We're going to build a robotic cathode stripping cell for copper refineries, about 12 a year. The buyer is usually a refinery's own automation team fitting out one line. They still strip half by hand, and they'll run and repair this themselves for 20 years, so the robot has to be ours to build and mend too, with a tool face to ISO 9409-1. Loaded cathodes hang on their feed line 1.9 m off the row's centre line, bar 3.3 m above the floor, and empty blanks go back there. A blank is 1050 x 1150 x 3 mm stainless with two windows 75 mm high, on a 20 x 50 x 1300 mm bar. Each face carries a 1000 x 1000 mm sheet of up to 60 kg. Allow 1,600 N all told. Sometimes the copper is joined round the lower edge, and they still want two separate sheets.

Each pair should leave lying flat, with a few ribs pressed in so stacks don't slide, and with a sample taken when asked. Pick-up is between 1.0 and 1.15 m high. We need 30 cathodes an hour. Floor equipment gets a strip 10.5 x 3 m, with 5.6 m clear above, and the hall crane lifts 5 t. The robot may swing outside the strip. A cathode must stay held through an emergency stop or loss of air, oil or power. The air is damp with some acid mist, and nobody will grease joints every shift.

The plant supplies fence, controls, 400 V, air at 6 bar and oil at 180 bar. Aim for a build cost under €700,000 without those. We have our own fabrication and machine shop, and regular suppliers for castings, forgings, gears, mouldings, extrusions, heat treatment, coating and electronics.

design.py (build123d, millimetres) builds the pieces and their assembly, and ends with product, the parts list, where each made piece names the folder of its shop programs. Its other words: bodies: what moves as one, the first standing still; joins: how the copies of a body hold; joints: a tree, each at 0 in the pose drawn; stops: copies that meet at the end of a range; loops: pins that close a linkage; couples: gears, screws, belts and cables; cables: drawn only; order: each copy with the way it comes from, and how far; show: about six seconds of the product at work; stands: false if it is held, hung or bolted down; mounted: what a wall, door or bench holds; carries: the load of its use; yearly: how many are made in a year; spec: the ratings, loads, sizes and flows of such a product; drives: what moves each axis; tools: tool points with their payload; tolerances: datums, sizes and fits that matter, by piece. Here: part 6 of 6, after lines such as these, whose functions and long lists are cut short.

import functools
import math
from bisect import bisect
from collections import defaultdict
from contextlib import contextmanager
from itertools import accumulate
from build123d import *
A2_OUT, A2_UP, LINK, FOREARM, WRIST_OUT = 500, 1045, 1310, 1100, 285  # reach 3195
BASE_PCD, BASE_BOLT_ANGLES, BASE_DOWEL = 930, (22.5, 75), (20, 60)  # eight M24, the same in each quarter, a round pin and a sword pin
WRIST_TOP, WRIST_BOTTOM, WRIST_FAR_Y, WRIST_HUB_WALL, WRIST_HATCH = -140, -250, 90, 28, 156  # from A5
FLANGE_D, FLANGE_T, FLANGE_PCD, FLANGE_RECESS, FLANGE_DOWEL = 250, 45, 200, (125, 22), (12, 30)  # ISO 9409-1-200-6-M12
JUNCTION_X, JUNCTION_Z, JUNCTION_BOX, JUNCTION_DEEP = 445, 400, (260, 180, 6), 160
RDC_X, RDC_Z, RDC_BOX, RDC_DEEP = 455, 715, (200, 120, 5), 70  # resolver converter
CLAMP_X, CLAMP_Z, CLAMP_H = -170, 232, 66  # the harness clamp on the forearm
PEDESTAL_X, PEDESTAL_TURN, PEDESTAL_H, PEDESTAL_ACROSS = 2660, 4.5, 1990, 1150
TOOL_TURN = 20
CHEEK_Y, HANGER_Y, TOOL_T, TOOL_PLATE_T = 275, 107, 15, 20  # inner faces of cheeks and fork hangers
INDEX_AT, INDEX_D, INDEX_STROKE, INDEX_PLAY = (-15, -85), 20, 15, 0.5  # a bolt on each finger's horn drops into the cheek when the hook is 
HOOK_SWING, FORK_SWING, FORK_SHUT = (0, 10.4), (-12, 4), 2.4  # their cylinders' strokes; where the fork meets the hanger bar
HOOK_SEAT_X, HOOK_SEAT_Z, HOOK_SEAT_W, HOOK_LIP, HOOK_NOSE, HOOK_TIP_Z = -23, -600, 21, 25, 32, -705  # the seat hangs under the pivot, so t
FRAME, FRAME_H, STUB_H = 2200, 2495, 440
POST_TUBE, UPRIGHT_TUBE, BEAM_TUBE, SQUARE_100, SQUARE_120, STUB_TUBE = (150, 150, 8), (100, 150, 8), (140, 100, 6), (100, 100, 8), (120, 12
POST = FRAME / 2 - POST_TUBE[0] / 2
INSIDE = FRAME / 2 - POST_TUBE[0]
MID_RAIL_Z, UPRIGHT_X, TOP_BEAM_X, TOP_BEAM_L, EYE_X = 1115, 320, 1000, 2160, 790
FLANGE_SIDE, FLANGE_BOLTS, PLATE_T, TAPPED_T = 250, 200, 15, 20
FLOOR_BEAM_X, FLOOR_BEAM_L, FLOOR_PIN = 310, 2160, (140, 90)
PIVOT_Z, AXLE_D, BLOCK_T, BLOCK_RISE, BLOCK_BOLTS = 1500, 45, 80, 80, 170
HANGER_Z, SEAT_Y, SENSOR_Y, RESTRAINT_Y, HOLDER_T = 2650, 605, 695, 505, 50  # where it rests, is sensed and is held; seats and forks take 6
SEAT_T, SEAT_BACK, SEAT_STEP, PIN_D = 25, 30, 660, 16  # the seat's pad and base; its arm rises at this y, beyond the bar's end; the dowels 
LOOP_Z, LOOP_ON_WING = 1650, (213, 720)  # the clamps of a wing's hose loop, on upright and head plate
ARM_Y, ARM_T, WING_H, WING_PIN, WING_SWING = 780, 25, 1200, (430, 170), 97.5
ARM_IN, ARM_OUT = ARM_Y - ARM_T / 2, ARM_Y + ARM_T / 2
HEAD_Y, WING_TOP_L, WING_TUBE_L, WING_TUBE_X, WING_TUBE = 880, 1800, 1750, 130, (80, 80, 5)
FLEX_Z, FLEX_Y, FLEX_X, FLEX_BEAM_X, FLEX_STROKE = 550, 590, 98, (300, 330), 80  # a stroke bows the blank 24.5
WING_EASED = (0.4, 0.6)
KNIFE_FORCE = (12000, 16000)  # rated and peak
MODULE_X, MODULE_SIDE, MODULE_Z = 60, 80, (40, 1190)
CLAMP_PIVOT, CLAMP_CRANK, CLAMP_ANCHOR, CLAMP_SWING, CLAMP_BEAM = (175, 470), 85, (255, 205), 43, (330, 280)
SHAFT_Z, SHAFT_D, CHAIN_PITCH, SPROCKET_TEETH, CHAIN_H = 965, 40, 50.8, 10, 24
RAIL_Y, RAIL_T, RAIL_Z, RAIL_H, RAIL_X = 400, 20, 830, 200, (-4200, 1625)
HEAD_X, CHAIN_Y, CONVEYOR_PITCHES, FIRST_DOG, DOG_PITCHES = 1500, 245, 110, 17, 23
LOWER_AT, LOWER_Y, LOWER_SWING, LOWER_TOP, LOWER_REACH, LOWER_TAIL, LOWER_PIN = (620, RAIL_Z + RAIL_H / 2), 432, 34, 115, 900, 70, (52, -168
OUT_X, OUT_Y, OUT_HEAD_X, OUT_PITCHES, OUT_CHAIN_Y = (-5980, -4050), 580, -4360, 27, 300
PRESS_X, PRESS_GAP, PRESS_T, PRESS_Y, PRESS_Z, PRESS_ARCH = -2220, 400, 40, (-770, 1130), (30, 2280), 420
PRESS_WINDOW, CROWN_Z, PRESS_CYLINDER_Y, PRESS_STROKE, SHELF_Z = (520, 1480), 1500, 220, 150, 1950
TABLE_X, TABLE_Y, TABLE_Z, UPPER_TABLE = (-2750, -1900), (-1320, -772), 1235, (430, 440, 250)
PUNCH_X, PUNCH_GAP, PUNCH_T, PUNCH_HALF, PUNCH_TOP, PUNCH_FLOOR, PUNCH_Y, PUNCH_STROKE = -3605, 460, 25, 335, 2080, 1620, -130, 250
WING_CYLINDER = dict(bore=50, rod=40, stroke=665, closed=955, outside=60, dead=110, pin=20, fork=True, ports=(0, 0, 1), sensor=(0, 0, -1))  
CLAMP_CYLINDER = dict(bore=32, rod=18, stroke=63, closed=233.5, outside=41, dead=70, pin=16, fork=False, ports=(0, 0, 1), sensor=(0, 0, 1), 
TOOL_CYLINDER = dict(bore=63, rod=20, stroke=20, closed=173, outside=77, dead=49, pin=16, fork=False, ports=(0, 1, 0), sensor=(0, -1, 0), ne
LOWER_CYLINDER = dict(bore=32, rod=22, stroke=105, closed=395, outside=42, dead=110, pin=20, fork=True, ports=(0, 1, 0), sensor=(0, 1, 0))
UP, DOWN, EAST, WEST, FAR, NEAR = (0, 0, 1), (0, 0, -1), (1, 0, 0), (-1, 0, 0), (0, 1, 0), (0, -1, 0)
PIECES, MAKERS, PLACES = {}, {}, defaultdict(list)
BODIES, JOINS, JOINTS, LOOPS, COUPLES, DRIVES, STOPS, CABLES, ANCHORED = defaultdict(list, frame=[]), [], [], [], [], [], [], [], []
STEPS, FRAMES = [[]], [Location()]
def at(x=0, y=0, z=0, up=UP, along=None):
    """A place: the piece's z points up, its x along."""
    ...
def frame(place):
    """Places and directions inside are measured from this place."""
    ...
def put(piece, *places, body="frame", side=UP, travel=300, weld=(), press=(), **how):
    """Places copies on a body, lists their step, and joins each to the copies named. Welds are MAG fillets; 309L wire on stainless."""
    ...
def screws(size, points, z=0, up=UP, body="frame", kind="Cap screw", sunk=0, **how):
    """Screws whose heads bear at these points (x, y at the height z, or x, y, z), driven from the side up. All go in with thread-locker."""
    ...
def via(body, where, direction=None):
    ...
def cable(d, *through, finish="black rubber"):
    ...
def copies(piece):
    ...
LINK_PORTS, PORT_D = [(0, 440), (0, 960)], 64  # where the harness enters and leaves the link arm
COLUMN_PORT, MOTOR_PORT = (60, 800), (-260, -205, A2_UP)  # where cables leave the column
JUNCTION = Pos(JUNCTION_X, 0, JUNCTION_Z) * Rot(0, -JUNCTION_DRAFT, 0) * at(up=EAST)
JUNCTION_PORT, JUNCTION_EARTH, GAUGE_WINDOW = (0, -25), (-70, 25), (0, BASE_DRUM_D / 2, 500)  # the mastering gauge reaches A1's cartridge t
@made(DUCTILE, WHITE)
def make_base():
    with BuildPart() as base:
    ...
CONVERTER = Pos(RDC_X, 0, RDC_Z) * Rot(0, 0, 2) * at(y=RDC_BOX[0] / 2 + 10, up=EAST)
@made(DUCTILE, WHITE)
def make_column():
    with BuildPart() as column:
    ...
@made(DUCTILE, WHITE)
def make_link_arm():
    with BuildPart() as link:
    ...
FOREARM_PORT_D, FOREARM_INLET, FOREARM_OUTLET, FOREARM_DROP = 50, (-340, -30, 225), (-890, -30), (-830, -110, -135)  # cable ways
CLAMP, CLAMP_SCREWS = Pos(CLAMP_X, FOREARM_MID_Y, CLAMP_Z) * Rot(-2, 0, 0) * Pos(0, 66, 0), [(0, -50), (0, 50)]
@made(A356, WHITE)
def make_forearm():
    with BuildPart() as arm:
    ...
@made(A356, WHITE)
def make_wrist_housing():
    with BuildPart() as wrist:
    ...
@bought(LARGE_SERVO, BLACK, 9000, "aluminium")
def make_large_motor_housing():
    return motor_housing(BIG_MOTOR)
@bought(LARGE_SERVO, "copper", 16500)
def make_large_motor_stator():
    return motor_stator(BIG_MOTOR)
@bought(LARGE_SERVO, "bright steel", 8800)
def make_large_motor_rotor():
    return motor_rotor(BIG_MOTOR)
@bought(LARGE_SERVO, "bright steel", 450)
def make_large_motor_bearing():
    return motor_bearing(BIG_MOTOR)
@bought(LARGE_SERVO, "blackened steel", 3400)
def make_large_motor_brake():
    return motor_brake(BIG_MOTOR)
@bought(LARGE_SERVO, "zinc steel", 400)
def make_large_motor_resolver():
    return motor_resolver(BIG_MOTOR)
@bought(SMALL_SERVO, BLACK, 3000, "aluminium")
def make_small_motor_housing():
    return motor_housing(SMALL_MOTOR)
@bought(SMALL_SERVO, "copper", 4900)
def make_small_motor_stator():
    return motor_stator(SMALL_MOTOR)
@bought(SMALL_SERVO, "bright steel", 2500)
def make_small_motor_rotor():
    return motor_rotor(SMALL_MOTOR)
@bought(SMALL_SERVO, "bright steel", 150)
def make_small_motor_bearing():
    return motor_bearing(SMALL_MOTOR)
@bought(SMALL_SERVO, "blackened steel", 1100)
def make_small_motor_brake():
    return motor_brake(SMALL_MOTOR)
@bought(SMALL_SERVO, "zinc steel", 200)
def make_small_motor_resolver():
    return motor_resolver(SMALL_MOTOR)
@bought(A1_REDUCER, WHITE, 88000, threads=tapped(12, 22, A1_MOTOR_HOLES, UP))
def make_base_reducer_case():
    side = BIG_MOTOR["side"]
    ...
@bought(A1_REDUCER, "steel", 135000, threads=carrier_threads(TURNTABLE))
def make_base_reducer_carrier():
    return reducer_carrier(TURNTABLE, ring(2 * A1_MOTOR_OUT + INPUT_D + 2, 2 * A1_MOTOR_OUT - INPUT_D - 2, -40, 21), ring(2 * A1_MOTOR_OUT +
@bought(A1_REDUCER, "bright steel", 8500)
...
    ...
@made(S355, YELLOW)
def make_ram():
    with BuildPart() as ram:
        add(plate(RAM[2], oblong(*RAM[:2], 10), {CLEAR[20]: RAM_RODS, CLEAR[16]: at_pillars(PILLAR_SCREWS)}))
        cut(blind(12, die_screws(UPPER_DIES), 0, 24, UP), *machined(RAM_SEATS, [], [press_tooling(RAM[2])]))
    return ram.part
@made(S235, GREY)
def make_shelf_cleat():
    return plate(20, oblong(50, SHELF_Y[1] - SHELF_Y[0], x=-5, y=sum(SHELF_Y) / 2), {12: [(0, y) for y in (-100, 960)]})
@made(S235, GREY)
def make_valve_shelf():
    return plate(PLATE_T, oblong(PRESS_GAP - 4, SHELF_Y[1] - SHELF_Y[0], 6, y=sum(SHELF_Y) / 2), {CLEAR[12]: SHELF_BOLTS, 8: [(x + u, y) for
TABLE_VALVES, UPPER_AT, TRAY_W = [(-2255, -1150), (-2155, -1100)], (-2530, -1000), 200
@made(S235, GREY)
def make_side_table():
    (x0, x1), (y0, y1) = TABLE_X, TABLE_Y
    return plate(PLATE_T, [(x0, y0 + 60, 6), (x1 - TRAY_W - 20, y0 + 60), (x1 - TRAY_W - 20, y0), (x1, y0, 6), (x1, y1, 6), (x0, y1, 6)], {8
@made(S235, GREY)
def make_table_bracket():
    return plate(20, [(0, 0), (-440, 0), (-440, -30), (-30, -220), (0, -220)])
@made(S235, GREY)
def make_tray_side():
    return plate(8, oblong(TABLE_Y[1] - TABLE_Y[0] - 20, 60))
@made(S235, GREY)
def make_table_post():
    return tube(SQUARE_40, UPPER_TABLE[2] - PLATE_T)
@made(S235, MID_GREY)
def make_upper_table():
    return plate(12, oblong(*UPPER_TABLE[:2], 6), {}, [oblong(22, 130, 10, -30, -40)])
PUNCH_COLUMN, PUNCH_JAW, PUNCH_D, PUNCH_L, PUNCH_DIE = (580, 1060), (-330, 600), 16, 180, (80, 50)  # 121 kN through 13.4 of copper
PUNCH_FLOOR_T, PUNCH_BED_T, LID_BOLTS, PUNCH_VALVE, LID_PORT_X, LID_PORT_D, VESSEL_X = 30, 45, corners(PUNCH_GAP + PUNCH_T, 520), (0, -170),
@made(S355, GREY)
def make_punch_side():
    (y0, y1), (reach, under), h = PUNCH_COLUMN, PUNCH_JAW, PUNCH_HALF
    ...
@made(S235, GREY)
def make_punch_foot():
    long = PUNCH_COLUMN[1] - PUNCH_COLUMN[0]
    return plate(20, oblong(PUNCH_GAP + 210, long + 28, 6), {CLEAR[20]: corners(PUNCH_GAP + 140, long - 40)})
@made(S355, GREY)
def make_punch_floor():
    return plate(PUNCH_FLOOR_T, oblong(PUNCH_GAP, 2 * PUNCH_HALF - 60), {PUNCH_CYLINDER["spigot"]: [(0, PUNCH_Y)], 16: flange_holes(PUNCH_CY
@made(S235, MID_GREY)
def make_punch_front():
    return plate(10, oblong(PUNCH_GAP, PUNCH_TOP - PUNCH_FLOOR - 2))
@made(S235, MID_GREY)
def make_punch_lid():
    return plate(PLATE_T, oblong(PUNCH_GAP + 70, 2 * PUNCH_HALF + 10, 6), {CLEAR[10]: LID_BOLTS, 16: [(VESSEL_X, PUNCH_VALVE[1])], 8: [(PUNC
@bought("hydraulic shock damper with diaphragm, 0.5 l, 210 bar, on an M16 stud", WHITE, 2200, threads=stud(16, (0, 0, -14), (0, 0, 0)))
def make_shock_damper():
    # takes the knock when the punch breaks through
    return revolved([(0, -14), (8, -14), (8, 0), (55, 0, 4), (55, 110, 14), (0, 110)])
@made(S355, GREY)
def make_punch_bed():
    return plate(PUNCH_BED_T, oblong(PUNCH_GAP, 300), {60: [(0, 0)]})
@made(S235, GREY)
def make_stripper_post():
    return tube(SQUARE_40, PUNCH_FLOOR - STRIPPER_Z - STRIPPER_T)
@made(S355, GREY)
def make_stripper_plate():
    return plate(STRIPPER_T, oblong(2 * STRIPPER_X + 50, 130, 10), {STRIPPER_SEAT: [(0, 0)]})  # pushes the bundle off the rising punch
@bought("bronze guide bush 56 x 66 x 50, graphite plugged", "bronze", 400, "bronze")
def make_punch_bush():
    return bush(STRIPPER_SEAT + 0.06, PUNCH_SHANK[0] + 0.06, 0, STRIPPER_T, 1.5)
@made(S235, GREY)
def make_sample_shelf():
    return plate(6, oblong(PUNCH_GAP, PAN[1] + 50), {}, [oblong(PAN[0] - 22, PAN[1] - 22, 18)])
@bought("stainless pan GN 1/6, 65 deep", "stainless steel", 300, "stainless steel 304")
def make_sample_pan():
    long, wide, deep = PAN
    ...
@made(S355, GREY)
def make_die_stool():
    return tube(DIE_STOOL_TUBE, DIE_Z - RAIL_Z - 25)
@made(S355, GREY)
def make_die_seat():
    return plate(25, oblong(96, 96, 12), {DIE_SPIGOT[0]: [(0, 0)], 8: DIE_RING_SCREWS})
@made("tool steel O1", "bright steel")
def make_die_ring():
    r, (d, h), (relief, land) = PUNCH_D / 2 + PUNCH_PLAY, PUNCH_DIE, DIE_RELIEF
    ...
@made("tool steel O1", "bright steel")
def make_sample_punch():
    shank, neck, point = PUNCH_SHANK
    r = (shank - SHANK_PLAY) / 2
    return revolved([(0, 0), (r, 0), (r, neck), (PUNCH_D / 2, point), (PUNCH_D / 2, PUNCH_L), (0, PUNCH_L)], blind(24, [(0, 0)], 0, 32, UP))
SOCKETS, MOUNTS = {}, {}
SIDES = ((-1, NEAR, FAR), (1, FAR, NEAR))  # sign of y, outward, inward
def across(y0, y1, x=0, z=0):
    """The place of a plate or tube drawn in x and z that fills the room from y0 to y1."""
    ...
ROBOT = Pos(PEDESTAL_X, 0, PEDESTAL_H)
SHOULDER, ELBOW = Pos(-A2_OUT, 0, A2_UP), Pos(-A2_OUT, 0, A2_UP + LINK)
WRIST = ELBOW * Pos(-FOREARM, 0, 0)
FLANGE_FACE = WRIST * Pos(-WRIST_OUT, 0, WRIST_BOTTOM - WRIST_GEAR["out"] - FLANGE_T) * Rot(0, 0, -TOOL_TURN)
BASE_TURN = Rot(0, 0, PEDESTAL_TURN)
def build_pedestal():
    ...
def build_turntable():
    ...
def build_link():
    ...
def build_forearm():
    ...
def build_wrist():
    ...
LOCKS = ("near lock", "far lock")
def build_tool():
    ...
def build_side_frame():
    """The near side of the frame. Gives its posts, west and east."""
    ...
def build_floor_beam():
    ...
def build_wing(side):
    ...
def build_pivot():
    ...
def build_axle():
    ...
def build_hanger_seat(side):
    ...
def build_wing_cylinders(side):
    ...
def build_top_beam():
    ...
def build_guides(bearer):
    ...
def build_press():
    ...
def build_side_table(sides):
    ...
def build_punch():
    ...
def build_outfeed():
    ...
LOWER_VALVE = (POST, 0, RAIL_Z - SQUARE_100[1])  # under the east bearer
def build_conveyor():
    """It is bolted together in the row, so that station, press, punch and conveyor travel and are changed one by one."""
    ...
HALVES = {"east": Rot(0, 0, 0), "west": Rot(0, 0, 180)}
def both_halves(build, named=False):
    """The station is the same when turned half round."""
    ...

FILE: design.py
def build_cell():
    build_outfeed()
    with frame(at(PUNCH_X)):
        build_punch()
    with frame(at(PRESS_X)):
        press_sides = build_press()
    build_side_table(press_sides)
    both_halves(build_floor_beam)
    near, far = both_halves(build_side_frame)
    bearers = [put("Bearer", across(-INSIDE, INSIDE, x, RAIL_Z - SQUARE_100[1] / 2), side=(x / POST, 0, 0), travel=200, weld=posts)[0] for x, posts in ((POST, (near[1], far[0])), (-POST, (near[0], far[1])))]
    for x, bearer, posts in zip((POST, -POST), bearers, ((near[1], far[0]), (near[0], far[1]))):
        for s, post in zip((1, -1), posts):
            put("Bearer knee", at(x - s * PLATE_T / 2, -s * INSIDE, RAIL_Z - SQUARE_100[1], up=(s, 0, 0), along=(0, s, 0)), side=(0, s, 0), travel=60, weld=[bearer, post])
    put("Sign", at(0, -FRAME / 2, RAIL_TOP, up=NEAR), side=NEAR, travel=30)
    screws((8, 12), [(x, -FRAME / 2 - 3, RAIL_TOP) for x in SIGN_SCREW_XS], up=NEAR)
    build_conveyor()
    both_halves(build_pivot)
    both_halves(build_wing, named=True)
    both_halves(build_axle)
    both_halves(build_hanger_seat, named=True)
    both_halves(build_wing_cylinders, named=True)
    for turn, bearer in zip(HALVES.values(), bearers):
        with frame(turn):
            build_guides(bearer)
            build_top_beam()
    with frame(at(PEDESTAL_X) * BASE_TURN):
        build_pedestal()
    with frame(ROBOT):
        build_turntable()
        build_link()
        build_forearm()
        with frame(WRIST):
            build_wrist()
        with frame(FLANGE_FACE):
            build_tool()


build_cell()


# ================================================================ cables and hoses
def lane(way, radius=0, angle=0):
    """One cable's points in a bundle. way: (body, place, direction); the cable keeps its place in the bundle's section."""
    points, last = [], Vector(way[0][2])
    side = Plane((0, 0, 0), z_dir=last).x_dir.rotate(Axis((0, 0, 0), last), angle)
    for body, where, direction in way:
        if (normal := last.cross(Vector(direction))).length > 1e-6:
            side = side.rotate(Axis((0, 0, 0), normal), last.get_angle(Vector(direction)))
        points.append(via(body, Vector(where) + side * radius, direction))
        last = Vector(direction)
    return points


def run(body, *points):
    """Points on one body, each (x, y, z) or (x, y, z, direction)."""
    return [via(body, p[:3], *p[3:]) for p in points]


def inside(place, body, *points):
    with frame(FRAMES[-1].inverse() * place):
        return run(body, *points)


def backward(points):
    return [[body, where, *([-v for v in direction] for direction in more)] for body, where, *more in points[::-1]]


def plugged(axis, k, body):
    return inside(SOCKETS[axis][k], body, (0, 0, 0, DOWN))


def wire_arm():
    junction, converter, elbow_z = ROBOT * BASE_TURN * JUNCTION, ROBOT * CONVERTER, A2_UP + LINK
    on_base = lambda where, direction: ("frame", (BASE_TURN * JUNCTION * Pos(*where)).position, (BASE_TURN * JUNCTION * Pos(*direction)).position - (BASE_TURN * JUNCTION).position)
    trunk = [on_base((*JUNCTION_PORT, -70), DOWN), ("frame", (130, 10, 270), WEST), ("frame", (0, 0, 400), UP), ("column", (0, 0, 660), UP)]
    into_base = lambda k: inside(junction * Pos(*JUNCTION_PORT), "frame", *((*in_port(HARNESS[k]), z, DOWN) for z in (10, -65))) + lane(trunk, HARNESS[k][1], HARNESS[k][2])[1:]
    from_plug = lambda k: inside(junction, "frame", (-JUNCTION_BOX[0] / 2, *(Vector(0, 13).rotate(Axis.Z, 72 * k) + Vector(0, MOTOR_PLUG_Z)).to_tuple()[:2], EAST))
    from_lid = lambda k, y=0: inside(junction, "frame", (PLUG_XS[k], y, JUNCTION_DEEP, DOWN))
    (port_x, port_z), (low, high), clamp = COLUMN_PORT, LINK_PORTS, (ELBOW * CLAMP * Pos(0, 0, CLAMP_H / 2)).position
    arm = [("column", (port_x, 190, port_z), FAR), ("column", (port_x, 265, port_z), FAR), ("column", (-40, 340, 800), (-1, 0.15, -0.1)), ("column", (-330, 490, 740), (-1, 0.6, 0.1)), ("link", (-560, 580, 1000), (-0.2, 0.1, 1)),
           ("link", (-A2_OUT, 440, A2_UP + low[1]), (0, -1, 0.25)), ("link", (-A2_OUT, 335, A2_UP + low[1]), NEAR), ("link", (-A2_OUT, 245, A2_UP + low[1] + 110), UP), ("link", (-A2_OUT, 245, A2_UP + high[1] - 110), UP),
           ("link", (-A2_OUT, 335, A2_UP + high[1]), FAR), ("link", (-A2_OUT + 10, 470, A2_UP + high[1] + 90), (0.3, 0.4, 1)), ("link", (-420, 420, elbow_z + 130), (0, -0.6, 1)), ("forearm", (-530, 150, elbow_z + 300), (-0.25, -1, 0.1)),
           ("forearm", clamp + Vector(30, 0, 0), WEST), ("forearm", clamp - Vector(30, 0, 0), WEST)]
    (inlet_x, inlet_y, _), (out_x, out_z), (drop_x, drop_y, drop_z) = FOREARM_INLET, FOREARM_OUTLET, FOREARM_DROP
    on_forearm = lambda *rows: [("forearm", (x - A2_OUT, y, z + elbow_z), d) for x, y, z, d in rows]
    along = on_forearm((inlet_x, inlet_y, 195, DOWN), (inlet_x - 110, -60, 70, (-1, -0.15, -0.3)), (-720, -112, 10, (-1, -0.1, -0.2)))
    to_wrist = on_forearm((out_x, -62, out_z, FAR), (out_x - 70, 170, 30, (-0.8, 0.7, 0.4))) + [("wrist", (WRIST * Pos(-110, 200, 70)).position, WEST)]
    to_a5 = on_forearm((drop_x, drop_y, drop_z + 45, DOWN), (drop_x, drop_y, drop_z + 10, DOWN), (-970, -270, -185, (-0.7, -0.7, 0)))
    to_a3 = on_forearm((-290, -135, 245, (0, -1, -0.5)), (-215, -240, 130, (0.2, -0.6, -1)), (-220, -410, 10, (0.2, -1, -0.2)))
    to_a2 = [("column", (-110, -170, 980), (-0.5, -0.4, 0.7)), ("column", (MOTOR_PORT[0] + 30, *MOTOR_PORT[1:]), WEST), ("column", (MOTOR_PORT[0] - 15, *MOTOR_PORT[1:]), WEST)]
    to_tool = [("wrist", (WRIST * Pos(-WRIST_OUT + 40, 40, -30)).position, (-0.6, -0.6, -0.6)), ("wrist", (WRIST * Pos(-WRIST_OUT, 0, WRIST_TOP + 15)).position, DOWN), ("flange", (FLANGE_FACE * Pos(0, 0, -25)).position, DOWN)]
    to_a1 = [("column", (110, 55, 765), (1, 0.1, 0.5)), ("column", (236, 52, 1000), UP)]
    # axis, its body and its cables' way; then the motor cable's place in the bundle and the resolver cable's
    motors = [("A1", "column", to_a1, (0, 0), (16, 0)), ("A2", "column", to_a2, (9, 0), (9, 180)), ("A3", "forearm", arm + to_a3, (12, 0), (14, 60)),
              ("A5", "forearm", arm + along + to_a5, (6, 120), (6, 300)), ("A6", "wrist", arm + along + to_wrist, (10, 240), (7, 30))]
    for k, (axis, body, route, power, signal) in enumerate(motors):
        cable(HARNESS[k][0], *from_plug(k), *into_base(k), *lane(route, *power), *plugged(axis, 0, body))
        hole = in_port(RESOLVER_LEADS[k])
        from_board = inside(converter, "column", (23 * (k - 2), 31, RDC_DEEP - 19), (*hole, 4, DOWN), (*hole, -40, DOWN))
        onward = run("column", (300, 70, 765, (-1, -0.3, 0.8)), (245, 15, 875, UP), (275, 10, 1030, UP)) if axis == "A1" else run("column", (220, 70, 735 + 8 * k, WEST)) + lane(route, *signal)
        cable(RESOLVER_LEADS[k][0], *from_board, *onward, *plugged(axis, 1, body))
    hole = in_port(RESOLVER_LEADS[5])
    cable(HARNESS[5][0], *from_lid(0), *into_base(5), *run("column", (140, 90, 720, (1, 0.2, 0))), *inside(converter, "column", (*hole, -40, UP), (*hole, 4, UP), (-50, -31, RDC_DEEP - 19)))
    (x, y), z = JUNCTION_EARTH, LUG_TUBE / 2  # the motor plug's earth contact to the base
    cable(7, *inside(junction, "frame", (-JUNCTION_BOX[0] / 2, 0, MOTOR_PLUG_Z, EAST), (x, y + 28, MOTOR_PLUG_Z - 30, (0, 1, -1)), (x, y + 52, z + 26, DOWN), (x, y + LUG_END, z, NEAR)), finish="green rubber")
    islands = [ROBOT * FLANGE_FACE * at(ISLAND_X, y, -TOOL_PLATE_T) for y in (-ISLAND_Y, ISLAND_Y)]
    for k, then, island, s in ((6, (13, 300), islands[0], -1), (7, (13, 188), islands[1], 1)):
        shared = lane(arm + along + to_wrist, *then)
        cable(HARNESS[k][0], *from_lid(1, 6 * s), *into_base(k), *shared, *lane(to_tool, 6, 90 + 90 * s), *inside(island, "flange", (-40, -s * 120, -60), (0, -s * 38, -40, (0, s, 0))))


def ports(name, c):
    """The ends of the two hoses and of the sensor's lead of a pinned cylinder."""
    return [inside(MOUNTS[name], f"{name} barrel", (*(Vector(middle) + Vector(out) * far), tuple(-Vector(out)))) for middle, out, far in pinned_sockets(c)]


def pipe_tool():
    east, west, (port_x, port_z) = ISLAND_X + 58, ISLAND_X - 58, CHEEK_PORT

    def to_box(n, start, end):
        """A sensor's lead: behind the fork's hangers if it starts on the near side, and through the far cheek to the sensor box."""
        x, z = Vector(*CHEEK_PORT).add(Vector(9, 0).rotate(Axis.Z, 72 * n)).to_tuple()[:2]
        behind = [(-118, y, port_z - 5 * n, FAR) for y in (-110, 110) if y > start[0][1] < 0]
        into_box = run("flange", *start, *behind, (x, FINGER_Y - 5, z, FAR), (x, CHEEK_Y + TOOL_T + 5, z, FAR), (END_ISLAND[0] - 38, CHEEK_Y + TOOL_T + 40, port_z - 10 * n, EAST))
        cable(4, *backward(into_box), *end)

    for n, (name, s) in enumerate((("near hook", -1), ("fork", -1), ("far hook", 1))):
        *hoses, lead = ports(name, TOOL_CYLINDER)
        for k, port in enumerate(hoses):
            if name == "fork":
                cable(6, *run("flange", (ISLAND_X + 16 + 28 * k, 38 - ISLAND_Y, -45, FAR), (ISLAND_X + 22 + 28 * k, -76, -82 - 40 * k, (-0.2, 0.2, -1))), *port)
            else:
                cable(6, *run("flange", (east, s * (ISLAND_Y + 12 - 30 * k), -50, EAST), (east + 40 + 25 * k, s * (ISLAND_Y + 43 - 15 * k), -74 - 34 * k, (0, s, -0.8 - 0.5 * k))), *port)
        to_box(n, {"near hook": [(-70, -200, port_z - 15, (-1, 0.5, 0.2))], "fork": [(-85, -50, port_z - 45, (-1, 0.8, 0.3))], "far hook": [(0, FINGER_Y - 20, port_z - 12, WEST)]}[name], lead)
    for n, (name, s) in enumerate(zip(LOCKS, (-1, 1)), 3):  # each bolt's release line and its sensor's lead
        d, length, _ = INDEX_BODY
        cable(6, *run("flange", (west, s * (ISLAND_Y - 25), -65, WEST), (INDEX_AT[0] - 22, s * (ISLAND_Y - 18), -78, (-0.3, s, -0.4))), *inside(MOUNTS[name], "hook", (0, 0, length, DOWN)))
        to_box(n, [(-85, s * (FINGER_Y - 45), port_z + 25, (-0.6, -0.4 * s, -0.7))], inside(MOUNTS[name], "hook", (-d / 2, 0, length - 20, EAST)))
    for y in (ISLAND_Y, ISLAND_Y + 14):  # air to the far island, field bus to the near one
        cable(6, *run("flange", (west, -y, -45, WEST), (-60, -y - 20, -5, UP), (20 - y, -80, 30, FAR), (20 - y, 80, 30, FAR), (-60, y + 20, -5, DOWN), (west, y, -45, EAST)))
    cable(6, *run("flange", (west, ISLAND_Y + 14, -58, WEST), (port_x - 12, ISLAND_Y + 30, -80, (-0.3, 0.3, -1)), (port_x, FINGER_Y - 5, port_z, FAR), (port_x, CHEEK_Y + 20, port_z, FAR), (END_ISLAND[0] - 38, CHEEK_Y + TOOL_T + 45, port_z + 20, EAST)))


def pipe_wing(side):
    wing, plate_y, (x, z) = f"{side} wing", FRAME / 2 + 30, WING_VALVE
    for (s, out, inward), end in zip(SIDES, ("left", "right")):
        y = s * MODULE_Y
        (*clamp_ports, clamp_sensor), (*lift_ports, lift_sensor) = ports(f"{side} {end} clamp", CLAMP_CYLINDER), ports(f"{side} {end} lift", WING_CYLINDER)
        cable(6, *run("frame", (FLOOR_PIN[0] - 50, s * (ARM_Y + 150), 0, UP), (FLOOR_PIN[0] - 20, s * (ARM_Y + 140), 170, (0.3, -s * 0.4, 1))), *lift_sensor)
        with frame(at(z=PIVOT_Z)):  # encoder, flexer's transducer and clamp's sensor to the bus node
            head = FLEX_BEAM_X[1] + FLEX_STROKE + 1.625 * FLEX_CYLINDER["bore"]
            cable(5, *run(wing, (x - 48, s * (ARM_IN - 22), z + 50, UP), (x - 54, s * (ARM_IN - 30), ENCODER_Z - 14, (-0.5, -s * 0.3, 1)), (MODULE_X + MODULE_SIDE + 24, y, ENCODER_Z, WEST)))
            cable(5, *run(wing, (x + 98, y, z - 30, EAST), (head - 20, s * (FLEX_Y + 50), FLEX_Z + 220, (0.4, -s * 0.4, -1)), (head, s * FLEX_Y, FLEX_Z + 10, DOWN)))
            cable(5, *run(wing, (x - 20, y + s * 20, z - 50, DOWN), (x - 15, s * 470, FLEX_Z + 150, (0, -s, -0.6))), *clamp_sensor)
        for k, (clamp, lift) in enumerate(zip(clamp_ports, lift_ports)):
            with frame(at(z=PIVOT_Z)):
                cable(12, *run(wing, (x - 30 + 45 * k, y, z + 50, UP), (x - 30 + 45 * k, y, MODULE_Z[1] - 113, UP)))  # knife
                cable(12, *run(wing, (x + 50 + 30 * k, y, z - 50, DOWN), (FLEX_BEAM_X[1] + 45 + 95 * k, s * FLEX_Y, FLEX_Z + 31.5 + 3.5 * k, DOWN)))  # flexer
                cable(10, *run(wing, (x - 35 + 30 * k, y, z - 50, DOWN), (x - 30 + 30 * k, s * 450, FLEX_Z + 130, (0, -s, -0.6))), *clamp)
            down, name = UPRIGHT_X - 105 - 24 * k, f"{side} {end} lift"
            loop = run("frame", (UPRIGHT_X + 130, s * (ARM_Y - 200), 790, (-0.6, -s * 0.35, 0.15))) if k else run("frame", (UPRIGHT_X + 35, s * ARM_Y, 720, (-0.1, -s, -0.7))) + inside(MOUNTS[name], f"{name} barrel", (480, 0, 70, WEST), (186, 0, 128, WEST))
            cable(18, *run("frame", (UPRIGHT_X - 50, s * plate_y, VALVE_Z - 5 + 24 * k, WEST), (down - 65, s * POST, VALVE_Z - 60 + 24 * k, (0, -s, -0.6)), (down, s * (INSIDE - 14), VALVE_Z - 330, DOWN), (down, s * (INSIDE - 14), MID_RAIL_Z - 80, DOWN),
                           (UPRIGHT_X + 10 + 70 * k, s * (ARM_Y + 90), 790 - 30 * k, (0.6, -s * 0.6, -0.5))), *loop, *lift)
        # Oil and the valves' leads cross to the wing in a loop that rolls between head plate and frame. Its fixed clamp lies in the middle of the swing, so the two clamps are never more than 600 apart on 1350 of hose.
        fixed, moving, (loop_x, loop_z), half = s * (INSIDE - HOSE_CLAMP[2] / 2), s * (HEAD_Y + PLATE_T + HOSE_CLAMP[2] / 2), LOOP_ON_WING, HOSE_CLAMP[0] / 2
        feed = run("frame", (UPRIGHT_X - 50, s * plate_y, VALVE_Z - 30, WEST), (190, s * (POST + 20), VALVE_Z - 50, (0, -s, -0.3)), (275, fixed, LOOP_Z + 130, (0.7, 0, -1)), *((UPRIGHT_X, fixed, LOOP_Z + v, DOWN) for v in (half, -half)), (450, moving, LOOP_Z - 240, EAST))
        with frame(at(z=PIVOT_Z)):
            cable(18, *feed, *run(wing, (540, moving, loop_z - 230, UP), *((loop_x + u, moving, loop_z, WEST) for u in (half, -half)), (135, s * (HEAD_Y - 30), loop_z + 5, (0, -s, 0.1)), (x - 70, y, z - 110, UP), (x - 70, y, z - 50, UP)))


def wire_sensor():
    top = HANGER_Z + SEAT_BACK + 52
    under, post = MID_RAIL_Z - POST_TUBE[1] / 2 - 5, 5 - INSIDE  # along seat arm, upright, mid rail and post to the floor duct
    cable(6, *run("frame", (0, -SENSOR_Y, top - 1, UP), (0, -SENSOR_Y - 40, top + 32, NEAR), (0, -SENSOR_Y - 170, top - 45, NEAR), (50, 20 - INSIDE, top - 70, (1, -0.3, -0.6)), (150, 15 - INSIDE, FRAME_H + 20, (0.3, 0, -1)),
                  (UPRIGHT_X - 50, 6 - INSIDE, VALVE_Z + 250, DOWN), (UPRIGHT_X - 50, 6 - INSIDE, under + 20, DOWN), (150, -POST, under, WEST), (post + 60, -POST, under, WEST), (post, -POST, under - 60, DOWN),
                  (post, -POST, STUB_H + 130, DOWN), (post + 55, -POST, STUB_H, DOWN), (post - 4, -POST, STUB_H - 150, DOWN), (post - 4, -POST, 0, DOWN)))


def feed_from_floor(d, x, y, *rest):
    # pressure hose, tank hose and valve leads from the plant's floor duct, drawn as one line
    cable(d, *run("frame", (x, y, 0, UP), *rest))


def pipe_row():
    back = FRAME / 2 + 30
    for s in (-1, 1):
        feed_from_floor(28, s * UPRIGHT_X, back, (s * UPRIGHT_X, back, VALVE_Z - 48, UP))
        x, y, z = s * (INSIDE - 16), 16 - INSIDE, RAIL_Z - 60  # beside the bearer, then inside the near frame
        feed_from_floor(22, x, back + 40, (x, back + 40, z - 250, UP), (x, INSIDE - 100, z, NEAR), (x, y + 200, z, NEAR), (x - s * 50, y, z + 200, (-s * 0.4, 0, 1)), (s * 640, y, MID_RAIL_Z, (-s, 0, 0)), (s * (UPRIGHT_X + 66), y, MID_RAIL_Z + 260, UP),
                        (s * (UPRIGHT_X + 66), -back + 10, VALVE_Z - 250, (0, -0.4, 1)), (s * (UPRIGHT_X + 30), -back, VALVE_Z - 48, UP))
    shelf = SHELF_Z - 30 + PLATE_T
    with frame(at(PRESS_X)):
        (last_x, last_y), (next_x, next_y), port = SHELF_VALVES[7], SHELF_VALVES[3], shelf + 30
        feed_from_floor(28, 0, PRESS_Y[1] + 130, (0, PRESS_Y[1] + 130, 1500, UP), (0, PRESS_Y[1] - 40, 1760, NEAR), (last_x, last_y, shelf, UP))
        cable(18, *run("frame", (last_x - 48, last_y + 35, port, WEST), (next_x, next_y + 50, port, NEAR)))
        for (x, y), (beside, on) in zip(SHELF_VALVES, SHELF_VALVES[1:]):
            if x == beside:
                cable(18, *run("frame", (x, y + 50, port, FAR), (x, on - 50, port, FAR)))
        # The oil passes three seat valves, one for each stop channel and one for the conveyor's interlock, before the proportional valve at the head of each row works its press cylinder.
        for (x, y), (_, target) in zip(SHELF_VALVES[::4], RAM_RODS):
            for u, z in ((0.8, CROWN_Z + 270), (1.25, CROWN_Z + 110)):
                under = [] if target < 0 else [(x * (1.4 + 0.6 * u), 40, z, FAR)]
                cable(16, *run("frame", (x * u, y - 50, port, NEAR), (x * (0.6 + u), SHELF_Y[0] - 10, port, NEAR), (x * (1.1 + u), SHELF_Y[0] - 110, shelf - 70, DOWN), *under, (math.copysign(62.5, x), target, z, (-x, 0, 0))))
            head = CROWN_FACE + PRESS_STROKE + 1.65 * PRESS_CYLINDER["bore"]  # the transducer's lead
            turn = [(x / 2, SHELF_Y[0] - 70, shelf - 10, DOWN), (x / 2, SHELF_Y[0], shelf - 52, FAR)] if target > 0 else [(x / 4, SHELF_Y[0] - 110, shelf - 25, DOWN)]
            cable(5, *run("frame", (x / 2, y - 50, port, NEAR), (x / 2, SHELF_Y[0] - 20, port, NEAR), *turn, (0, target - 20, head, FAR)))
    (x, y), (other_x, other_y), port = *TABLE_VALVES, TABLE_Z + PLATE_T + 30  # these two dump the pressure line to the tank, one for each stop channel
    feed_from_floor(22, x, -350, (x, -400, 300, (0, -0.3, 1)), (x, -550, 700, UP), (x, -550, WEB_HATCH[0], UP), (x, PRESS_Y[0] + 90, WEB_HATCH[0] + 90, NEAR), (x, y + 50, port, NEAR))
    cable(14, *run("frame", (x - 32, y + 50, port, FAR), (x - 32, y + 110, port, FAR), (x + 50, y + 192, port, EAST), (other_x + 32, y + 110, port, NEAR), (other_x + 32, other_y + 50, port, NEAR)))
    with frame(at(PUNCH_X)):
        x, y = PUNCH_VALVE
        for v, z in ((10, PUNCH_TOP - 130), (-10, PUNCH_FLOOR + 110)):
            cable(14, *run("frame", (x - 48, y + v, PUNCH_TOP + 66, WEST), (LID_PORT_X - 5, y + v, PUNCH_TOP - 12, DOWN), (x - 62.5, PUNCH_Y, z, EAST)))
        head = PUNCH_FLOOR + PUNCH_FLOOR_T + PUNCH_STROKE + 1.6 * PUNCH_CYLINDER["bore"]
        cable(5, *run("frame", (x - 48, y, PUNCH_TOP + 40, WEST), (LID_PORT_X + 13, y, PUNCH_TOP - 5, DOWN), (-105, y + 16, head, (1, 0.5, 0)), (-20, PUNCH_Y, head, EAST)))
        cable(12, *run("frame", (x + 48, y, PUNCH_TOP + 45, EAST), (VESSEL_X - 55, y, PUNCH_TOP + 45, EAST)))
        feed_from_floor(22, 0, PUNCH_COLUMN[1] + 40, (0, sum(PUNCH_COLUMN) / 2, 600, UP), (0, sum(PUNCH_COLUMN) / 2, 1200, UP), (0, PUNCH_HALF + 62, PUNCH_FLOOR + 130, UP), (0, PUNCH_HALF + 62, PUNCH_TOP - 66, UP),
                        (0, PUNCH_HALF - 58, PUNCH_TOP + 54, NEAR), (x + 30, y + 50, PUNCH_TOP + 54, NEAR))


def wire_gearmotors():
    for kind, drop, floor in (("Conveyor", CONVEYOR_DROP, (HEAD_X - 250, 0)), ("Outfeed", OUT_DROP, (OUT_HEAD_X - 200, -300))):
        for d, aside in ((12, 0), (6, -30)):  # motor and brake; encoder
            cable(d, via("frame", (floor[0], floor[1] + aside, 0), UP), *inside(PLACES[f"{kind} gearmotor"][0], "frame", (-115, -drop - 55, GEARBOX_W + 120 - aside, FAR)))


def pipe_lowering():
    x, z = LOWER_VALVE[0], LOWER_VALVE[2] - 30
    feed_from_floor(22, x + 200, 90, (x + 200, 90, z - 150, UP), (x + 110, 50, z, (-1, -0.3, 0)), (x + 50, 30, z, WEST))
    for (s, out, _), end in zip(SIDES, ("near", "far")):
        *hoses, lead = ports(f"{end} lowering", LOWER_CYLINDER)
        for k, port in enumerate(hoses):
            cable(10, *run("frame", (x + 12 - 25 * k, s * 48, z, out), (x - 250, s * 330, z - 90 + 25 * k, (-1, s * 0.5, -0.2)), (LOWER_AT[0] - 80, s * LOWER_Y, z - 110 + 25 * k, WEST)), *port)
        cable(6, *run("frame", (LOWER_AT[0] - 200, s * (LOWER_Y + 60), 0, UP), (LOWER_AT[0] - 260, s * (LOWER_Y + 40), z - 220, UP)), *lead)
    for where in PLACES["Bundle sensor"]:
        bend = (where * Pos(0, 0, 90)).position
        cable(6, via("frame", (bend.X, bend.Y, 0), UP), via("frame", bend - Vector(0, 0, 40), UP), *inside(where, "frame", (0, 0, 52, DOWN)))


with frame(ROBOT):
    wire_arm()
both_halves(wire_sensor)
wire_gearmotors()
pipe_lowering()
with frame(ROBOT * FLANGE_FACE):
    pipe_tool()
both_halves(pipe_wing, named=True)
pipe_row()


if __name__ == "__main__":
    assembly = Compound(children=[
        *copies("Leg foot"),  # Leg foot
        *copies("Outfeed leg"),  # Outfeed leg
        *copies("Stand post"),  # Stand post
        *copies("Stand tie"),  # Stand tie
        *copies("Earth terminal"),  # Earth terminal
        *copies("Lock washer"),  # Lock washer
        *copies("Cap screw M8x16"),  # Cap screw M8x16
        *copies("Outfeed cross"),  # Outfeed cross
        *copies("Outfeed side"),  # Outfeed side
        *copies("Beam cap"),  # Beam cap
        *copies("Thread boss"),  # Thread boss
        *copies("Motor bracket"),  # Motor bracket
        *copies("Outfeed strip"),  # Outfeed strip
        *copies("Countersunk screw M6x20"),  # Countersunk screw M6x20
        *copies("End stop"),  # End stop

        *copies("Side stop"),  # Side stop
        *copies("Sensor bracket"),  # Sensor bracket
        *copies("Bundle sensor"),  # Bundle sensor
        *copies("Cap screw M6x45"),  # Cap screw M6x45
        *copies("Outfeed head shaft"),  # Outfeed head shaft
        *copies("Gear key"),  # Gear key
        *copies("Sprocket key"),  # Sprocket key
        *copies("Sprocket"),  # Sprocket
        *copies("Set screw M10x16"),  # Set screw M10x16
        *copies("Outfeed gearmotor"),  # Outfeed gearmotor
        *copies("Outfeed gear hub"),  # Outfeed gear hub
        *copies("Set screw M8x10"),  # Set screw M8x10
        *copies("Bearing inner ring"),  # Bearing inner ring
        *copies("Bearing outer ring"),  # Bearing outer ring
        *copies("Bearing housing"),  # Bearing housing
        *copies("Set screw M8x8"),  # Set screw M8x8
        *copies("Bolt M14x30"),  # Bolt M14x30
        *copies("Outfeed tail shaft"),  # Outfeed tail shaft
        *copies("Take up slide"),  # Take up slide
        *copies("Jack lug"),  # Jack lug
        *copies("Lock nut M16"),  # Lock nut M16
        *copies("Bolt M16x150"),  # Bolt M16x150
        *copies("Washer M14"),  # Washer M14
        *copies("Bolt M14x40"),  # Bolt M14x40
        *copies("Torque buffer"),  # Torque buffer
        *copies("Large washer"),  # Large washer
        *copies("Bolt M12x60"),  # Bolt M12x60
        *copies("Outfeed chain"),  # Outfeed chain
        *copies("Outfeed deck"),  # Outfeed deck
        *copies("Outfeed rail"),  # Outfeed rail
        *copies("Punch foot"),  # Punch foot
        *copies("Punch side"),  # Punch side
        *copies("Punch bed"),  # Punch bed
        *copies("Die stool"),  # Die stool
        *copies("Die seat"),  # Die seat
        *copies("Punch floor"),  # Punch floor
        *copies("Stripper post"),  # Stripper post
        *copies("Stripper plate"),  # Stripper plate
        *copies("Sample shelf"),  # Sample shelf
        *copies("Sample pan"),  # Sample pan
        *copies("Punch front"),  # Punch front
        *copies("Punch barrel"),  # Punch barrel
        *copies("Punch rod"),  # Punch rod
        *copies("Cap screw M16x60"),  # Cap screw M16x60
        *copies("Sample punch"),  # Sample punch
        *copies("Punch lid"),  # Punch lid
        *copies("Bolt M10x35"),  # Bolt M10x35
        *copies("Punch liner"),  # Punch liner
        *copies("Valve block"),  # Valve block
        *copies("Cap screw M8x70"),  # Cap screw M8x70
        *copies("Shock damper"),  # Shock damper
        *copies("Near press foot"),  # Near press foot
        *copies("Far press foot"),  # Far press foot
        *copies("Press back"),  # Press back
        *copies("Press front"),  # Press front
        *copies("Near web"),  # Near web
        *copies("Web rib"),  # Web rib
        *copies("Far web"),  # Far web
        *copies("Press bed"),  # Press bed
        *copies("Bolster"),  # Bolster
        *copies("Bolster plate"),  # Bolster plate
        *copies("Press crown"),  # Press crown
        *copies("Shelf cleat"),  # Shelf cleat
        *copies("Die bar"),  # Die bar
        *copies("Cap screw M12x40"),  # Cap screw M12x40
        *copies("Press barrel"),  # Press barrel
        *copies("Press rod"),  # Press rod
        *copies("Guide pillar"),  # Guide pillar
        *copies("Ram"),  # Ram
        *copies("Cap screw M20x130"),  # Cap screw M20x130
        *copies("Cap screw M16x120"),  # Cap screw M16x120
        *copies("Guide bush"),  # Guide bush
        *copies("Valve shelf"),  # Valve shelf
        *copies("Bolt M12x30"),  # Bolt M12x30
        *copies("Switching valve"),  # Switching valve
        *copies("Table bracket"),  # Table bracket
        *copies("Side table"),  # Side table
        *copies("Tray side"),  # Tray side
        *copies("Table post"),  # Table post
        *copies("Upper table"),  # Upper table
        *copies("Floor beam"),  # Floor beam
        *copies("Floor foot"),  # Floor foot
        *copies("Floor lug"),  # Floor lug
        *copies("Fork bush"),  # Fork bush
        *copies("Stub leg"),  # Stub leg
        *copies("Stub anchor"),  # Stub anchor
        *copies("Stub flange"),  # Stub flange
        *copies("Post"),  # Post
        *copies("Post flange"),  # Post flange
        *copies("Mid rail"),  # Mid rail
        *copies("Top rail"),  # Top rail
        *copies("Upright"),  # Upright
        *copies("Cap plate"),  # Cap plate
        *copies("Seat pad"),  # Seat pad
        *copies("Pivot beam"),  # Pivot beam
        *copies("Pivot shelf"),  # Pivot shelf
        *copies("Pivot gusset"),  # Pivot gusset
        *copies("Bolt M16x35"),  # Bolt M16x35
        *copies("Eye bolt"),  # Eye bolt
        *copies("Hose clamp"),  # Hose clamp
        *copies("Bearer"),  # Bearer
        *copies("Bearer knee"),  # Bearer knee
        *copies("Sign"),  # Sign
        *copies("Cap screw M8x12"),  # Cap screw M8x12
        *copies("Front leg"),  # Front leg
        *copies("Conveyor leg"),  # Conveyor leg
        *copies("Leg cap"),  # Leg cap
        *copies("Return skid"),  # Return skid
        *copies("Conveyor rail"),  # Conveyor rail
        *copies("Drive plate"),  # Drive plate
        *copies("Rail cleat"),  # Rail cleat
        *copies("Lowering packing"),  # Lowering packing
        *copies("Lowering lug"),  # Lowering lug
        *copies("Bolt M12x35"),  # Bolt M12x35
        *copies("Cross member"),  # Cross member
        *copies("Lowering shaft"),  # Lowering shaft
        *copies("Carrying axle"),  # Carrying axle
        *copies("Carrying roller"),  # Carrying roller
        *copies("Bolt M16x45"),  # Bolt M16x45
        *copies("Bolt M12x40"),  # Bolt M12x40
        *copies("Restraint arm"),  # Restraint arm
        *copies("Restraint flange"),  # Restraint flange
        *copies("Restraint spacer"),  # Restraint spacer
        *copies("Restraint fork"),  # Restraint fork
        *copies("Countersunk screw M12x40"),  # Countersunk screw M12x40
        *copies("Dowel 16x40"),  # Dowel 16x40
        *copies("Bolt M20x40"),  # Bolt M20x40
        *copies("Lowering key"),  # Lowering key
        *copies("Lowering arm"),  # Lowering arm
        *copies("Absorber lug"),  # Absorber lug
        *copies("Sheet absorber"),  # Sheet absorber
        *copies("Set screw M10x20"),  # Set screw M10x20
        *copies("Lowering barrel"),  # Lowering barrel
        *copies("Lowering rod"),  # Lowering rod
        *copies("Cylinder pin"),  # Cylinder pin
        *copies("Small circlip"),  # Small circlip
        *copies("Set screw M8x16"),  # Set screw M8x16
        *copies("Wear strip"),  # Wear strip
        *copies("Punch deck"),  # Punch deck
        *copies("Die ring"),  # Die ring
        *copies("Cap screw M8x30"),  # Cap screw M8x30
        *copies("Punch bush"),  # Punch bush
        *copies("Conveyor head shaft"),  # Conveyor head shaft
        *copies("Conveyor gearmotor"),  # Conveyor gearmotor
        *copies("Conveyor gear hub"),  # Conveyor gear hub
        *copies("Conveyor tail shaft"),  # Conveyor tail shaft
        *copies("Conveyor chain"),  # Conveyor chain
        *copies("Drive guard"),  # Drive guard
        *copies("Guard end"),  # Guard end
        *copies("Bolt M10x16"),  # Bolt M10x16
        *copies("Pivot shim"),  # Pivot shim
        *copies("Pivot block"),  # Pivot block
        *copies("Washer M20"),  # Washer M20
        *copies("Bolt M20x65"),  # Bolt M20x65
        *copies("Wing arm"),  # Wing arm
        *copies("Flexer beam"),  # Flexer beam
        *copies("Clamp beam"),  # Clamp beam
        *copies("Clamp deck"),  # Clamp deck
        *copies("Anchor pad"),  # Anchor pad
        *copies("Arm flange"),  # Arm flange
        *copies("Arm rib"),  # Arm rib
        *copies("Head spacer"),  # Head spacer
        *copies("Head plate"),  # Head plate
        *copies("Lug packing"),  # Lug packing
        *copies("Wing lug"),  # Wing lug
        *copies("Spherical outer ring"),  # Spherical outer ring
        *copies("Spherical inner ring"),  # Spherical inner ring
        *copies("Wing top"),  # Wing top
        *copies("Wing tube"),  # Wing tube
        *copies("Top stiffener"),  # Top stiffener
        *copies("Wing tube cap"),  # Wing tube cap
        *copies("Arm cover"),  # Arm cover
        *copies("Clamp lever"),  # Clamp lever
        *copies("Clamp bush"),  # Clamp bush
        *copies("Clamp barrel"),  # Clamp barrel
        *copies("Clamp rod"),  # Clamp rod
        *copies("Clamp pivot screw"),  # Clamp pivot screw
        *copies("Shoulder screw"),  # Shoulder screw
        *copies("Knife module"),  # Knife module
        *copies("Knife carriage"),  # Knife carriage
        *copies("Knife cross shaft"),  # Knife cross shaft
        *copies("Cap screw M10x100"),  # Cap screw M10x100
        *copies("Valve stack"),  # Valve stack
        *copies("Cap screw M8x80"),  # Cap screw M8x80
        *copies("Knife bar"),  # Knife bar
        *copies("Knife blade"),  # Knife blade
        *copies("Countersunk screw M8x25"),  # Countersunk screw M8x25
        *copies("Knife pad"),  # Knife pad
        *copies("Cap screw M10x45"),  # Cap screw M10x45
        *copies("Flexer barrel"),  # Flexer barrel
        *copies("Flexer rod"),  # Flexer rod
        *copies("Cap screw M10x40"),  # Cap screw M10x40
        *copies("Flexer axle"),  # Flexer axle
        *copies("Flexer roller"),  # Flexer roller
        *copies("Bolt M12x45"),  # Bolt M12x45
        *copies("Axle shim"),  # Axle shim
        *copies("Wing axle"),  # Wing axle
        *copies("Large circlip"),  # Large circlip
        *copies("Set screw M12x30"),  # Set screw M12x30
        *copies("Seat base"),  # Seat base
        *copies("Seat arm"),  # Seat arm
        *copies("Hanger cradle"),  # Hanger cradle
        *copies("Lock nut M12"),  # Lock nut M12
        *copies("Washer M16"),  # Washer M16
        *copies("Bolt M16x50"),  # Bolt M16x50
        *copies("Dowel 16x50"),  # Dowel 16x50
        *copies("Seat sensor"),  # Seat sensor
        *copies("Wing barrel"),  # Wing barrel
        *copies("Wing rod"),  # Wing rod
        *copies("Guide foot"),  # Guide foot
        *copies("Sheet guide"),  # Sheet guide
        *copies("Top beam"),  # Top beam
        *copies("Top beam foot"),  # Top beam foot
        *copies("Top beam cap"),  # Top beam cap
        *copies("Pedestal foot"),  # Pedestal foot
        *copies("Pedestal panel"),  # Pedestal panel
        *copies("Pedestal rib"),  # Pedestal rib
        *copies("Pedestal top"),  # Pedestal top
        *copies("Dowel 20x60"),  # Dowel 20x60
        *copies("Sword pin"),  # Sword pin
        *copies("Anchor plate"),  # Anchor plate
        *copies("Anchor cheek"),  # Anchor cheek
        *copies("Column"),  # Column
        *copies("Column liner"),  # Column liner
        *copies("Base reducer carrier"),  # Base reducer carrier
        *copies("Base reducer input"),  # Base reducer input
        *copies("Base reducer case"),  # Base reducer case
        *copies("Base reducer seal"),  # Base reducer seal
        *copies("Base reducer bearing"),  # Base reducer bearing
        *copies("Base"),  # Base
        *copies("Cap screw M20x70"),  # Cap screw M20x70
        *copies("Large motor stator"),  # Large motor stator
        *copies("Large motor rotor"),  # Large motor rotor
        *copies("Large motor housing"),  # Large motor housing
        *copies("Large motor brake"),  # Large motor brake
        *copies("Large motor resolver"),  # Large motor resolver
        *copies("Large motor bearing"),  # Large motor bearing
        *copies("Cap screw M12x35"),  # Cap screw M12x35
        *copies("Bolt M24x90"),  # Bolt M24x90
        *copies("Junction grommet"),  # Junction grommet
        *copies("Junction gasket"),  # Junction gasket
        *copies("Junction box"),  # Junction box
        *copies("Junction lid"),  # Junction lid
        *copies("Cap screw M8x180"),  # Cap screw M8x180
        *copies("Motor plug"),  # Motor plug
        *copies("Cap screw M6x12"),  # Cap screw M6x12
        *copies("Data plug"),  # Data plug
        *copies("Converter grommet"),  # Converter grommet
        *copies("Converter gasket"),  # Converter gasket
        *copies("Converter box"),  # Converter box
        *copies("Converter lid"),  # Converter lid
        *copies("Board standoff"),  # Board standoff
        *copies("Converter board"),  # Converter board
        *copies("Cap screw M3x6"),  # Cap screw M3x6
        *copies("Cap screw M6x90"),  # Cap screw M6x90
        *copies("Arm reducer carrier"),  # Arm reducer carrier
        *copies("Shoulder reducer input"),  # Shoulder reducer input
        *copies("Arm reducer case"),  # Arm reducer case
        *copies("Arm reducer seal"),  # Arm reducer seal
        *copies("Arm reducer bearing"),  # Arm reducer bearing
        *copies("Motor o ring"),  # Motor o ring
        *copies("Link arm"),  # Link arm
        *copies("Crank pin"),  # Crank pin
        *copies("Link liner"),  # Link liner
        *copies("Cap screw M20x65"),  # Cap screw M20x65
        *copies("Balancer pivot"),  # Balancer pivot
        *copies("Hub lid"),  # Hub lid
        *copies("Cap screw M6x16"),  # Cap screw M6x16
        *copies("Balancer barrel"),  # Balancer barrel
        *copies("Balancer rod"),  # Balancer rod
        *copies("Forearm"),  # Forearm
        *copies("Forearm liner"),  # Forearm liner
        *copies("Elbow reducer input"),  # Elbow reducer input
        *copies("Input cover"),  # Input cover
        *copies("Cap screw M12x30"),  # Cap screw M12x30
        *copies("Input seal"),  # Input seal
        *copies("Wrist reducer carrier"),  # Wrist reducer carrier
        *copies("Pitch reducer input"),  # Pitch reducer input
        *copies("Wrist reducer case"),  # Wrist reducer case
        *copies("Wrist reducer seal"),  # Wrist reducer seal
        *copies("Wrist reducer bearing"),  # Wrist reducer bearing
        *copies("Case o ring"),  # Case o ring
        *copies("Harness guide"),  # Harness guide
        *copies("Cap screw M8x20"),  # Cap screw M8x20
        *copies("Harness clamp"),  # Harness clamp
        *copies("Small motor stator"),  # Small motor stator
        *copies("Small motor rotor"),  # Small motor rotor
        *copies("Small motor housing"),  # Small motor housing
        *copies("Small motor brake"),  # Small motor brake
        *copies("Small motor resolver"),  # Small motor resolver
        *copies("Small motor bearing"),  # Small motor bearing
        *copies("Cap screw M8x25"),  # Cap screw M8x25
        *copies("Wrist housing"),  # Wrist housing
        *copies("Flange reducer input"),  # Flange reducer input
        *copies("Flange reducer tube"),  # Flange reducer tube
        *copies("Flange wheel"),  # Flange wheel
        *copies("Tube seal"),  # Tube seal
        *copies("Oil plug"),  # Oil plug
        *copies("Tool flange"),  # Tool flange
        *copies("Cap screw M12x45"),  # Cap screw M12x45
        *copies("Flange pinion"),  # Flange pinion
        *copies("Set screw M6x6"),  # Set screw M6x6
        *copies("Washer M12"),  # Washer M12
        *copies("Cap screw M12x55"),  # Cap screw M12x55
        *copies("Wrist lid"),  # Wrist lid
        *copies("Tool plate"),  # Tool plate
        *copies("Tool cheek"),  # Tool cheek
        *copies("Fork hanger"),  # Fork hanger
        *copies("Centring ring"),  # Centring ring
        *copies("Dowel 12x30"),  # Dowel 12x30
        *copies("Fork leg"),  # Fork leg
        *copies("Lever bush"),  # Lever bush
        *copies("Fork bar"),  # Fork bar
        *copies("Fork pad"),  # Fork pad
        *copies("Hook finger"),  # Hook finger
        *copies("Hook bar"),  # Hook bar
        *copies("Shim pack"),  # Shim pack
        *copies("Long shoulder screw"),  # Long shoulder screw
        *copies("Index body"),  # Index body
        *copies("Index bolt"),  # Index bolt
        *copies("Cap screw M6x20"),  # Cap screw M6x20
        *copies("Tool barrel"),  # Tool barrel
        *copies("Tool rod"),  # Tool rod
        *copies("Valve island"),  # Valve island
        *copies("Sensor box"),  # Sensor box
    ])


# ================================================================ the cell at work
def reach(x, z):
    """A2, A3 and A5 that bring the level flange to this place in the row."""
    out, up = PEDESTAL_X - A2_OUT - WRIST_OUT - x, z + WRIST.position.Z - FLANGE_FACE.position.Z - PEDESTAL_H - A2_UP
    span = math.hypot(out, up)
    lean = math.atan2(out, up) - math.acos((LINK ** 2 + span ** 2 - FOREARM ** 2) / (2 * LINK * span))
    droop = math.degrees(math.atan2(LINK * math.cos(lean) - up, out - LINK * math.sin(lean)))
    return {"A2": round(math.degrees(lean), 2), "A3": round(droop - math.degrees(lean), 2), "A5": round(-droop, 2)}


def both(name, value):
    return {f"{side} {name}": value for side in HALVES}


def clamps(angle):
    return both("left clamp", angle) | both("right clamp", angle)


SEATED, KNIFE_IN, KNIFE_DOWN, DOG_STEP = HANGER_Z - HOOK_SEAT_Z, 50, 560, DOG_PITCHES * 360 // SPROCKET_TEETH  # the clamps close only while the knives are above them
# The cathode hangs 1750 under the flange. It crosses the frame's beams with its lower edge at 2750 and comes down aslant, over the east wing, which is laid back for it.
HIGH, SLANT, OVER_SEATS, IN_SEATS, AT_FEED = reach(650, 4500), reach(200, 3700), reach(-HOOK_SEAT_X, SEATED + 150), reach(-HOOK_SEAT_X, SEATED), reach(650, 3900)
UNHOOKED = reach(-HOOK_SEAT_X, SEATED - HOOK_LIP - 7)  # the fingers' lips pass 7 under the bar, their noses 11 over the windows' lower edges
ASIDE, IN_ROW, LAID_BACK = {"A1": -70, "A6": 70}, {"A1": 0, "A6": -TOOL_TURN}, {"east wing": 45, "west wing": 8}
HOOK_OPEN, HOOK_SHUT, FORK_OPEN, FORK_ON = {"hook": HOOK_SWING[1]}, {"hook": 0}, {"fork": FORK_SWING[0]}, {"fork": FORK_SHUT}
UNLOCKED, LOCKED = dict.fromkeys(LOCKS, INDEX_STROKE), dict.fromkeys(LOCKS, 0)
TO_STOP = 555  # the outfeed's degrees for the 783 from the last dog's place to the end stop


def knife_in(side, other):
    """The other side's flexer bows the blank, and this wing leads its knife down the bow into the gap."""
    wing, flexer = f"{side} wing", f"{other} flexer"
    return [({wing: WING_EASED[0]}, 0.1), ({flexer: FLEX_STROKE}, 0.2), ({wing: WING_EASED[1], f"{side} knife": KNIFE_IN}, 0.1), ({flexer: 0, wing: 0}, 0.1)]


SHOW = [(UNLOCKED, 0.1), (ASIDE | AT_FEED | HOOK_OPEN | FORK_OPEN, 0.5), (HOOK_SHUT, 0.1), (LOCKED | FORK_ON, 0.1), (HIGH, 0.2),  # takes a cathode from the feed line
        (IN_ROW | LAID_BACK, 0.5), (SLANT, 0.3), (OVER_SEATS, 0.2), (IN_SEATS, 0.1),  # hangs it in the seats and forks
        (FORK_OPEN, 0.1), (UNHOOKED | UNLOCKED, 0.1), (HOOK_OPEN, 0.1), (reach(-HOOK_SEAT_X, 3700), 0.2), (both("wing", 0), 0.3),
        *knife_in("west", "east"), *knife_in("east", "west"),
        (both("knife", KNIFE_DOWN), 0.3), (clamps(CLAMP_SWING - 3), 0.1), (both("wing", WING_SWING), 0.5),  # the knives go down pad to pad; the wings peel the sheets off and break their joint
        (UNHOOKED, 0.2), (HOOK_SHUT, 0.1), (IN_SEATS | LOCKED, 0.1), (FORK_ON, 0.1), (OVER_SEATS, 0.1), (SLANT, 0.2), (HIGH, 0.3),  # it lifts the blank out the same way
        # The wings bring the sheets upright again and the lowering arms rise under their feet. The clamps open and the east flexer tips both the same way: they slide down the arms, one on the other, and are laid on the rollers.
        (ASIDE | both("wing", 0), 0.5), (AT_FEED | FORK_OPEN | both("knife", 0) | {"lowering": LOWER_SWING}, 0.4), (UNLOCKED | clamps(0), 0.1), (HOOK_OPEN | {"east flexer": FLEX_STROKE}, 0.2), ({"east flexer": 0}, 0.2), ({"lowering": 0}, 0.4),
        # Two dog steps take a bundle clear of the wings and under the press; it runs only while wings, ram and punch are up and the arms are down. After the first, the bundle before is sampled.
        ({"conveyor": DOG_STEP, "A1": 0, "A2": 0, "A3": 0, "A5": 0, "A6": 0}, 0.5), ({"punch": PUNCH_STROKE, "hook": 0, "fork": 0}, 0.2), ({"punch": 0} | LOCKED, 0.1),
        # The second waits until the outfeed is empty and hands that bundle over; the outfeed takes it on to the end stop, where it is lifted off.
        ({"conveyor": 2 * DOG_STEP, "outfeed": DOG_STEP}, 0.4), ({"press": PRESS_STROKE, "outfeed": DOG_STEP + TO_STOP}, 0.3), ({"press": 0}, 0.2)]
CATHODE_N, FLEX_N = 1600, 6000  # blank and both deposits; the flexers' push on each seat and fork

product = {
    "name": "Robotic cathode stripping cell",
    "yearly": 12,

    "pieces": PIECES,
    "bodies": dict(BODIES),
    "joins": JOINS,
    "joints": JOINTS,
    "stops": STOPS,
    "loops": LOOPS,
    "couples": COUPLES,
    "drives": DRIVES,
    # The controller, the cell's PLC, their fuses and the hydraulic unit stand elsewhere. The fence's gates and stop buttons act on their two-channel stop circuit, which cuts the drives and the brakes' supply and dumps the oil.
    # Earth: a core of each motor cable; a lead from the motor plug to the base; 16 mm2 leads from the floor duct to the pedestal, the conveyor (bolted to the station on bared faces) and the outfeed
    # 600 V link, 64 A axis drivers: motor plug (1000 V, 80 A a contact) -> 14 mm cables (4 x 6 mm2, brake pair) -> A1, A2 and A3 motors, 26 A rated, 64 A peak
    # 600 V link, 24 A axis drivers: motor plug -> 11 mm cables (4 x 1.5 mm2, brake pair) -> A5 and A6 motors, 8.5 A rated, 22 A peak
    # 24 V 6 A, the drivers' brake outputs: the brake pairs in the motor cables -> five brakes, 1.1 A each
    # 24 V 0.5 A and RS-485: first data plug -> 8 mm cable -> converter board -> 7 mm cables -> five resolvers
    # 24 V 2 A with field bus, and air at 6 bar: second data plug -> 7 mm cable, 8 mm hose -> the tool's valve islands -> 6 mm hoses -> hook and fork cylinders and the hook's two bolts; their five sensors -> 4 mm leads -> sensor box
    # 400 V 10 A, two positioning inverters with brake outputs: floor duct -> 12 mm cables -> conveyor and outfeed motors, 4.8 and 3.5 A; their encoders -> 6 mm leads -> floor duct
    # 24 V 20 A from the PLC, and oil at 180 bar (60 for flexers and clamps): floor duct -> sleeved lines -> valves, 1.3 A each -> two hoses to each cylinder and knife motor
    # 24 V 4 A and field bus, in the same sleeves: each valve stack's node <- 5 mm leads <- its knife encoder, flexer transducer and clamp sensor; the press's and the punch's proportional valves <- 5 mm leads <- their cylinders' transducers
    # 24 V, eleven PLC inputs: floor duct -> 6 mm leads -> four wing and two lowering transducers, two seat sensors, three bundle sensors. So every axis reports its place, and the PLC holds the interlocks.
    "cables": CABLES,
    "order": STEPS[0],
    "tools": [{"on": "Tool flange-1", "at": list((ROBOT * FLANGE_FACE).position), "payload_kg": 300 - 55}],  # the arm's rating less the hook tool
    "show": [{"move": move, "seconds": seconds} for move, seconds in SHOW],
    "carries": [{"on": ["Hook finger-1", "Hook finger-2"], "newtons": CATHODE_N}, {"on": ["Hanger cradle-1", "Hanger cradle-2"], "newtons": CATHODE_N + 2 * KNIFE_FORCE[1]}],
    "spec": {"grams": 11600000, "mates": [["Tool flange-1", f"PCD {FLANGE_PCD}"], ["Base-1", f"PCD {BASE_PCD}"]],
             "loads": [{"on": copy, "newtons": FLEX_N, "way": list(EAST)} for copy in ("Hanger cradle-1", "Restraint fork-1")]},
    # The restraints' dowel holes are reamed through both pieces, once they are lined up and screwed tight.
    "tolerances": {"together": [["Conveyor rail", "Restraint flange"], ["Restraint arm", "Restraint fork"]]},
    "stands": False,
    "mounted": ANCHORED,  # on anchor bolts, or grouted where a tube has no foot; the anchors are not drawn
}
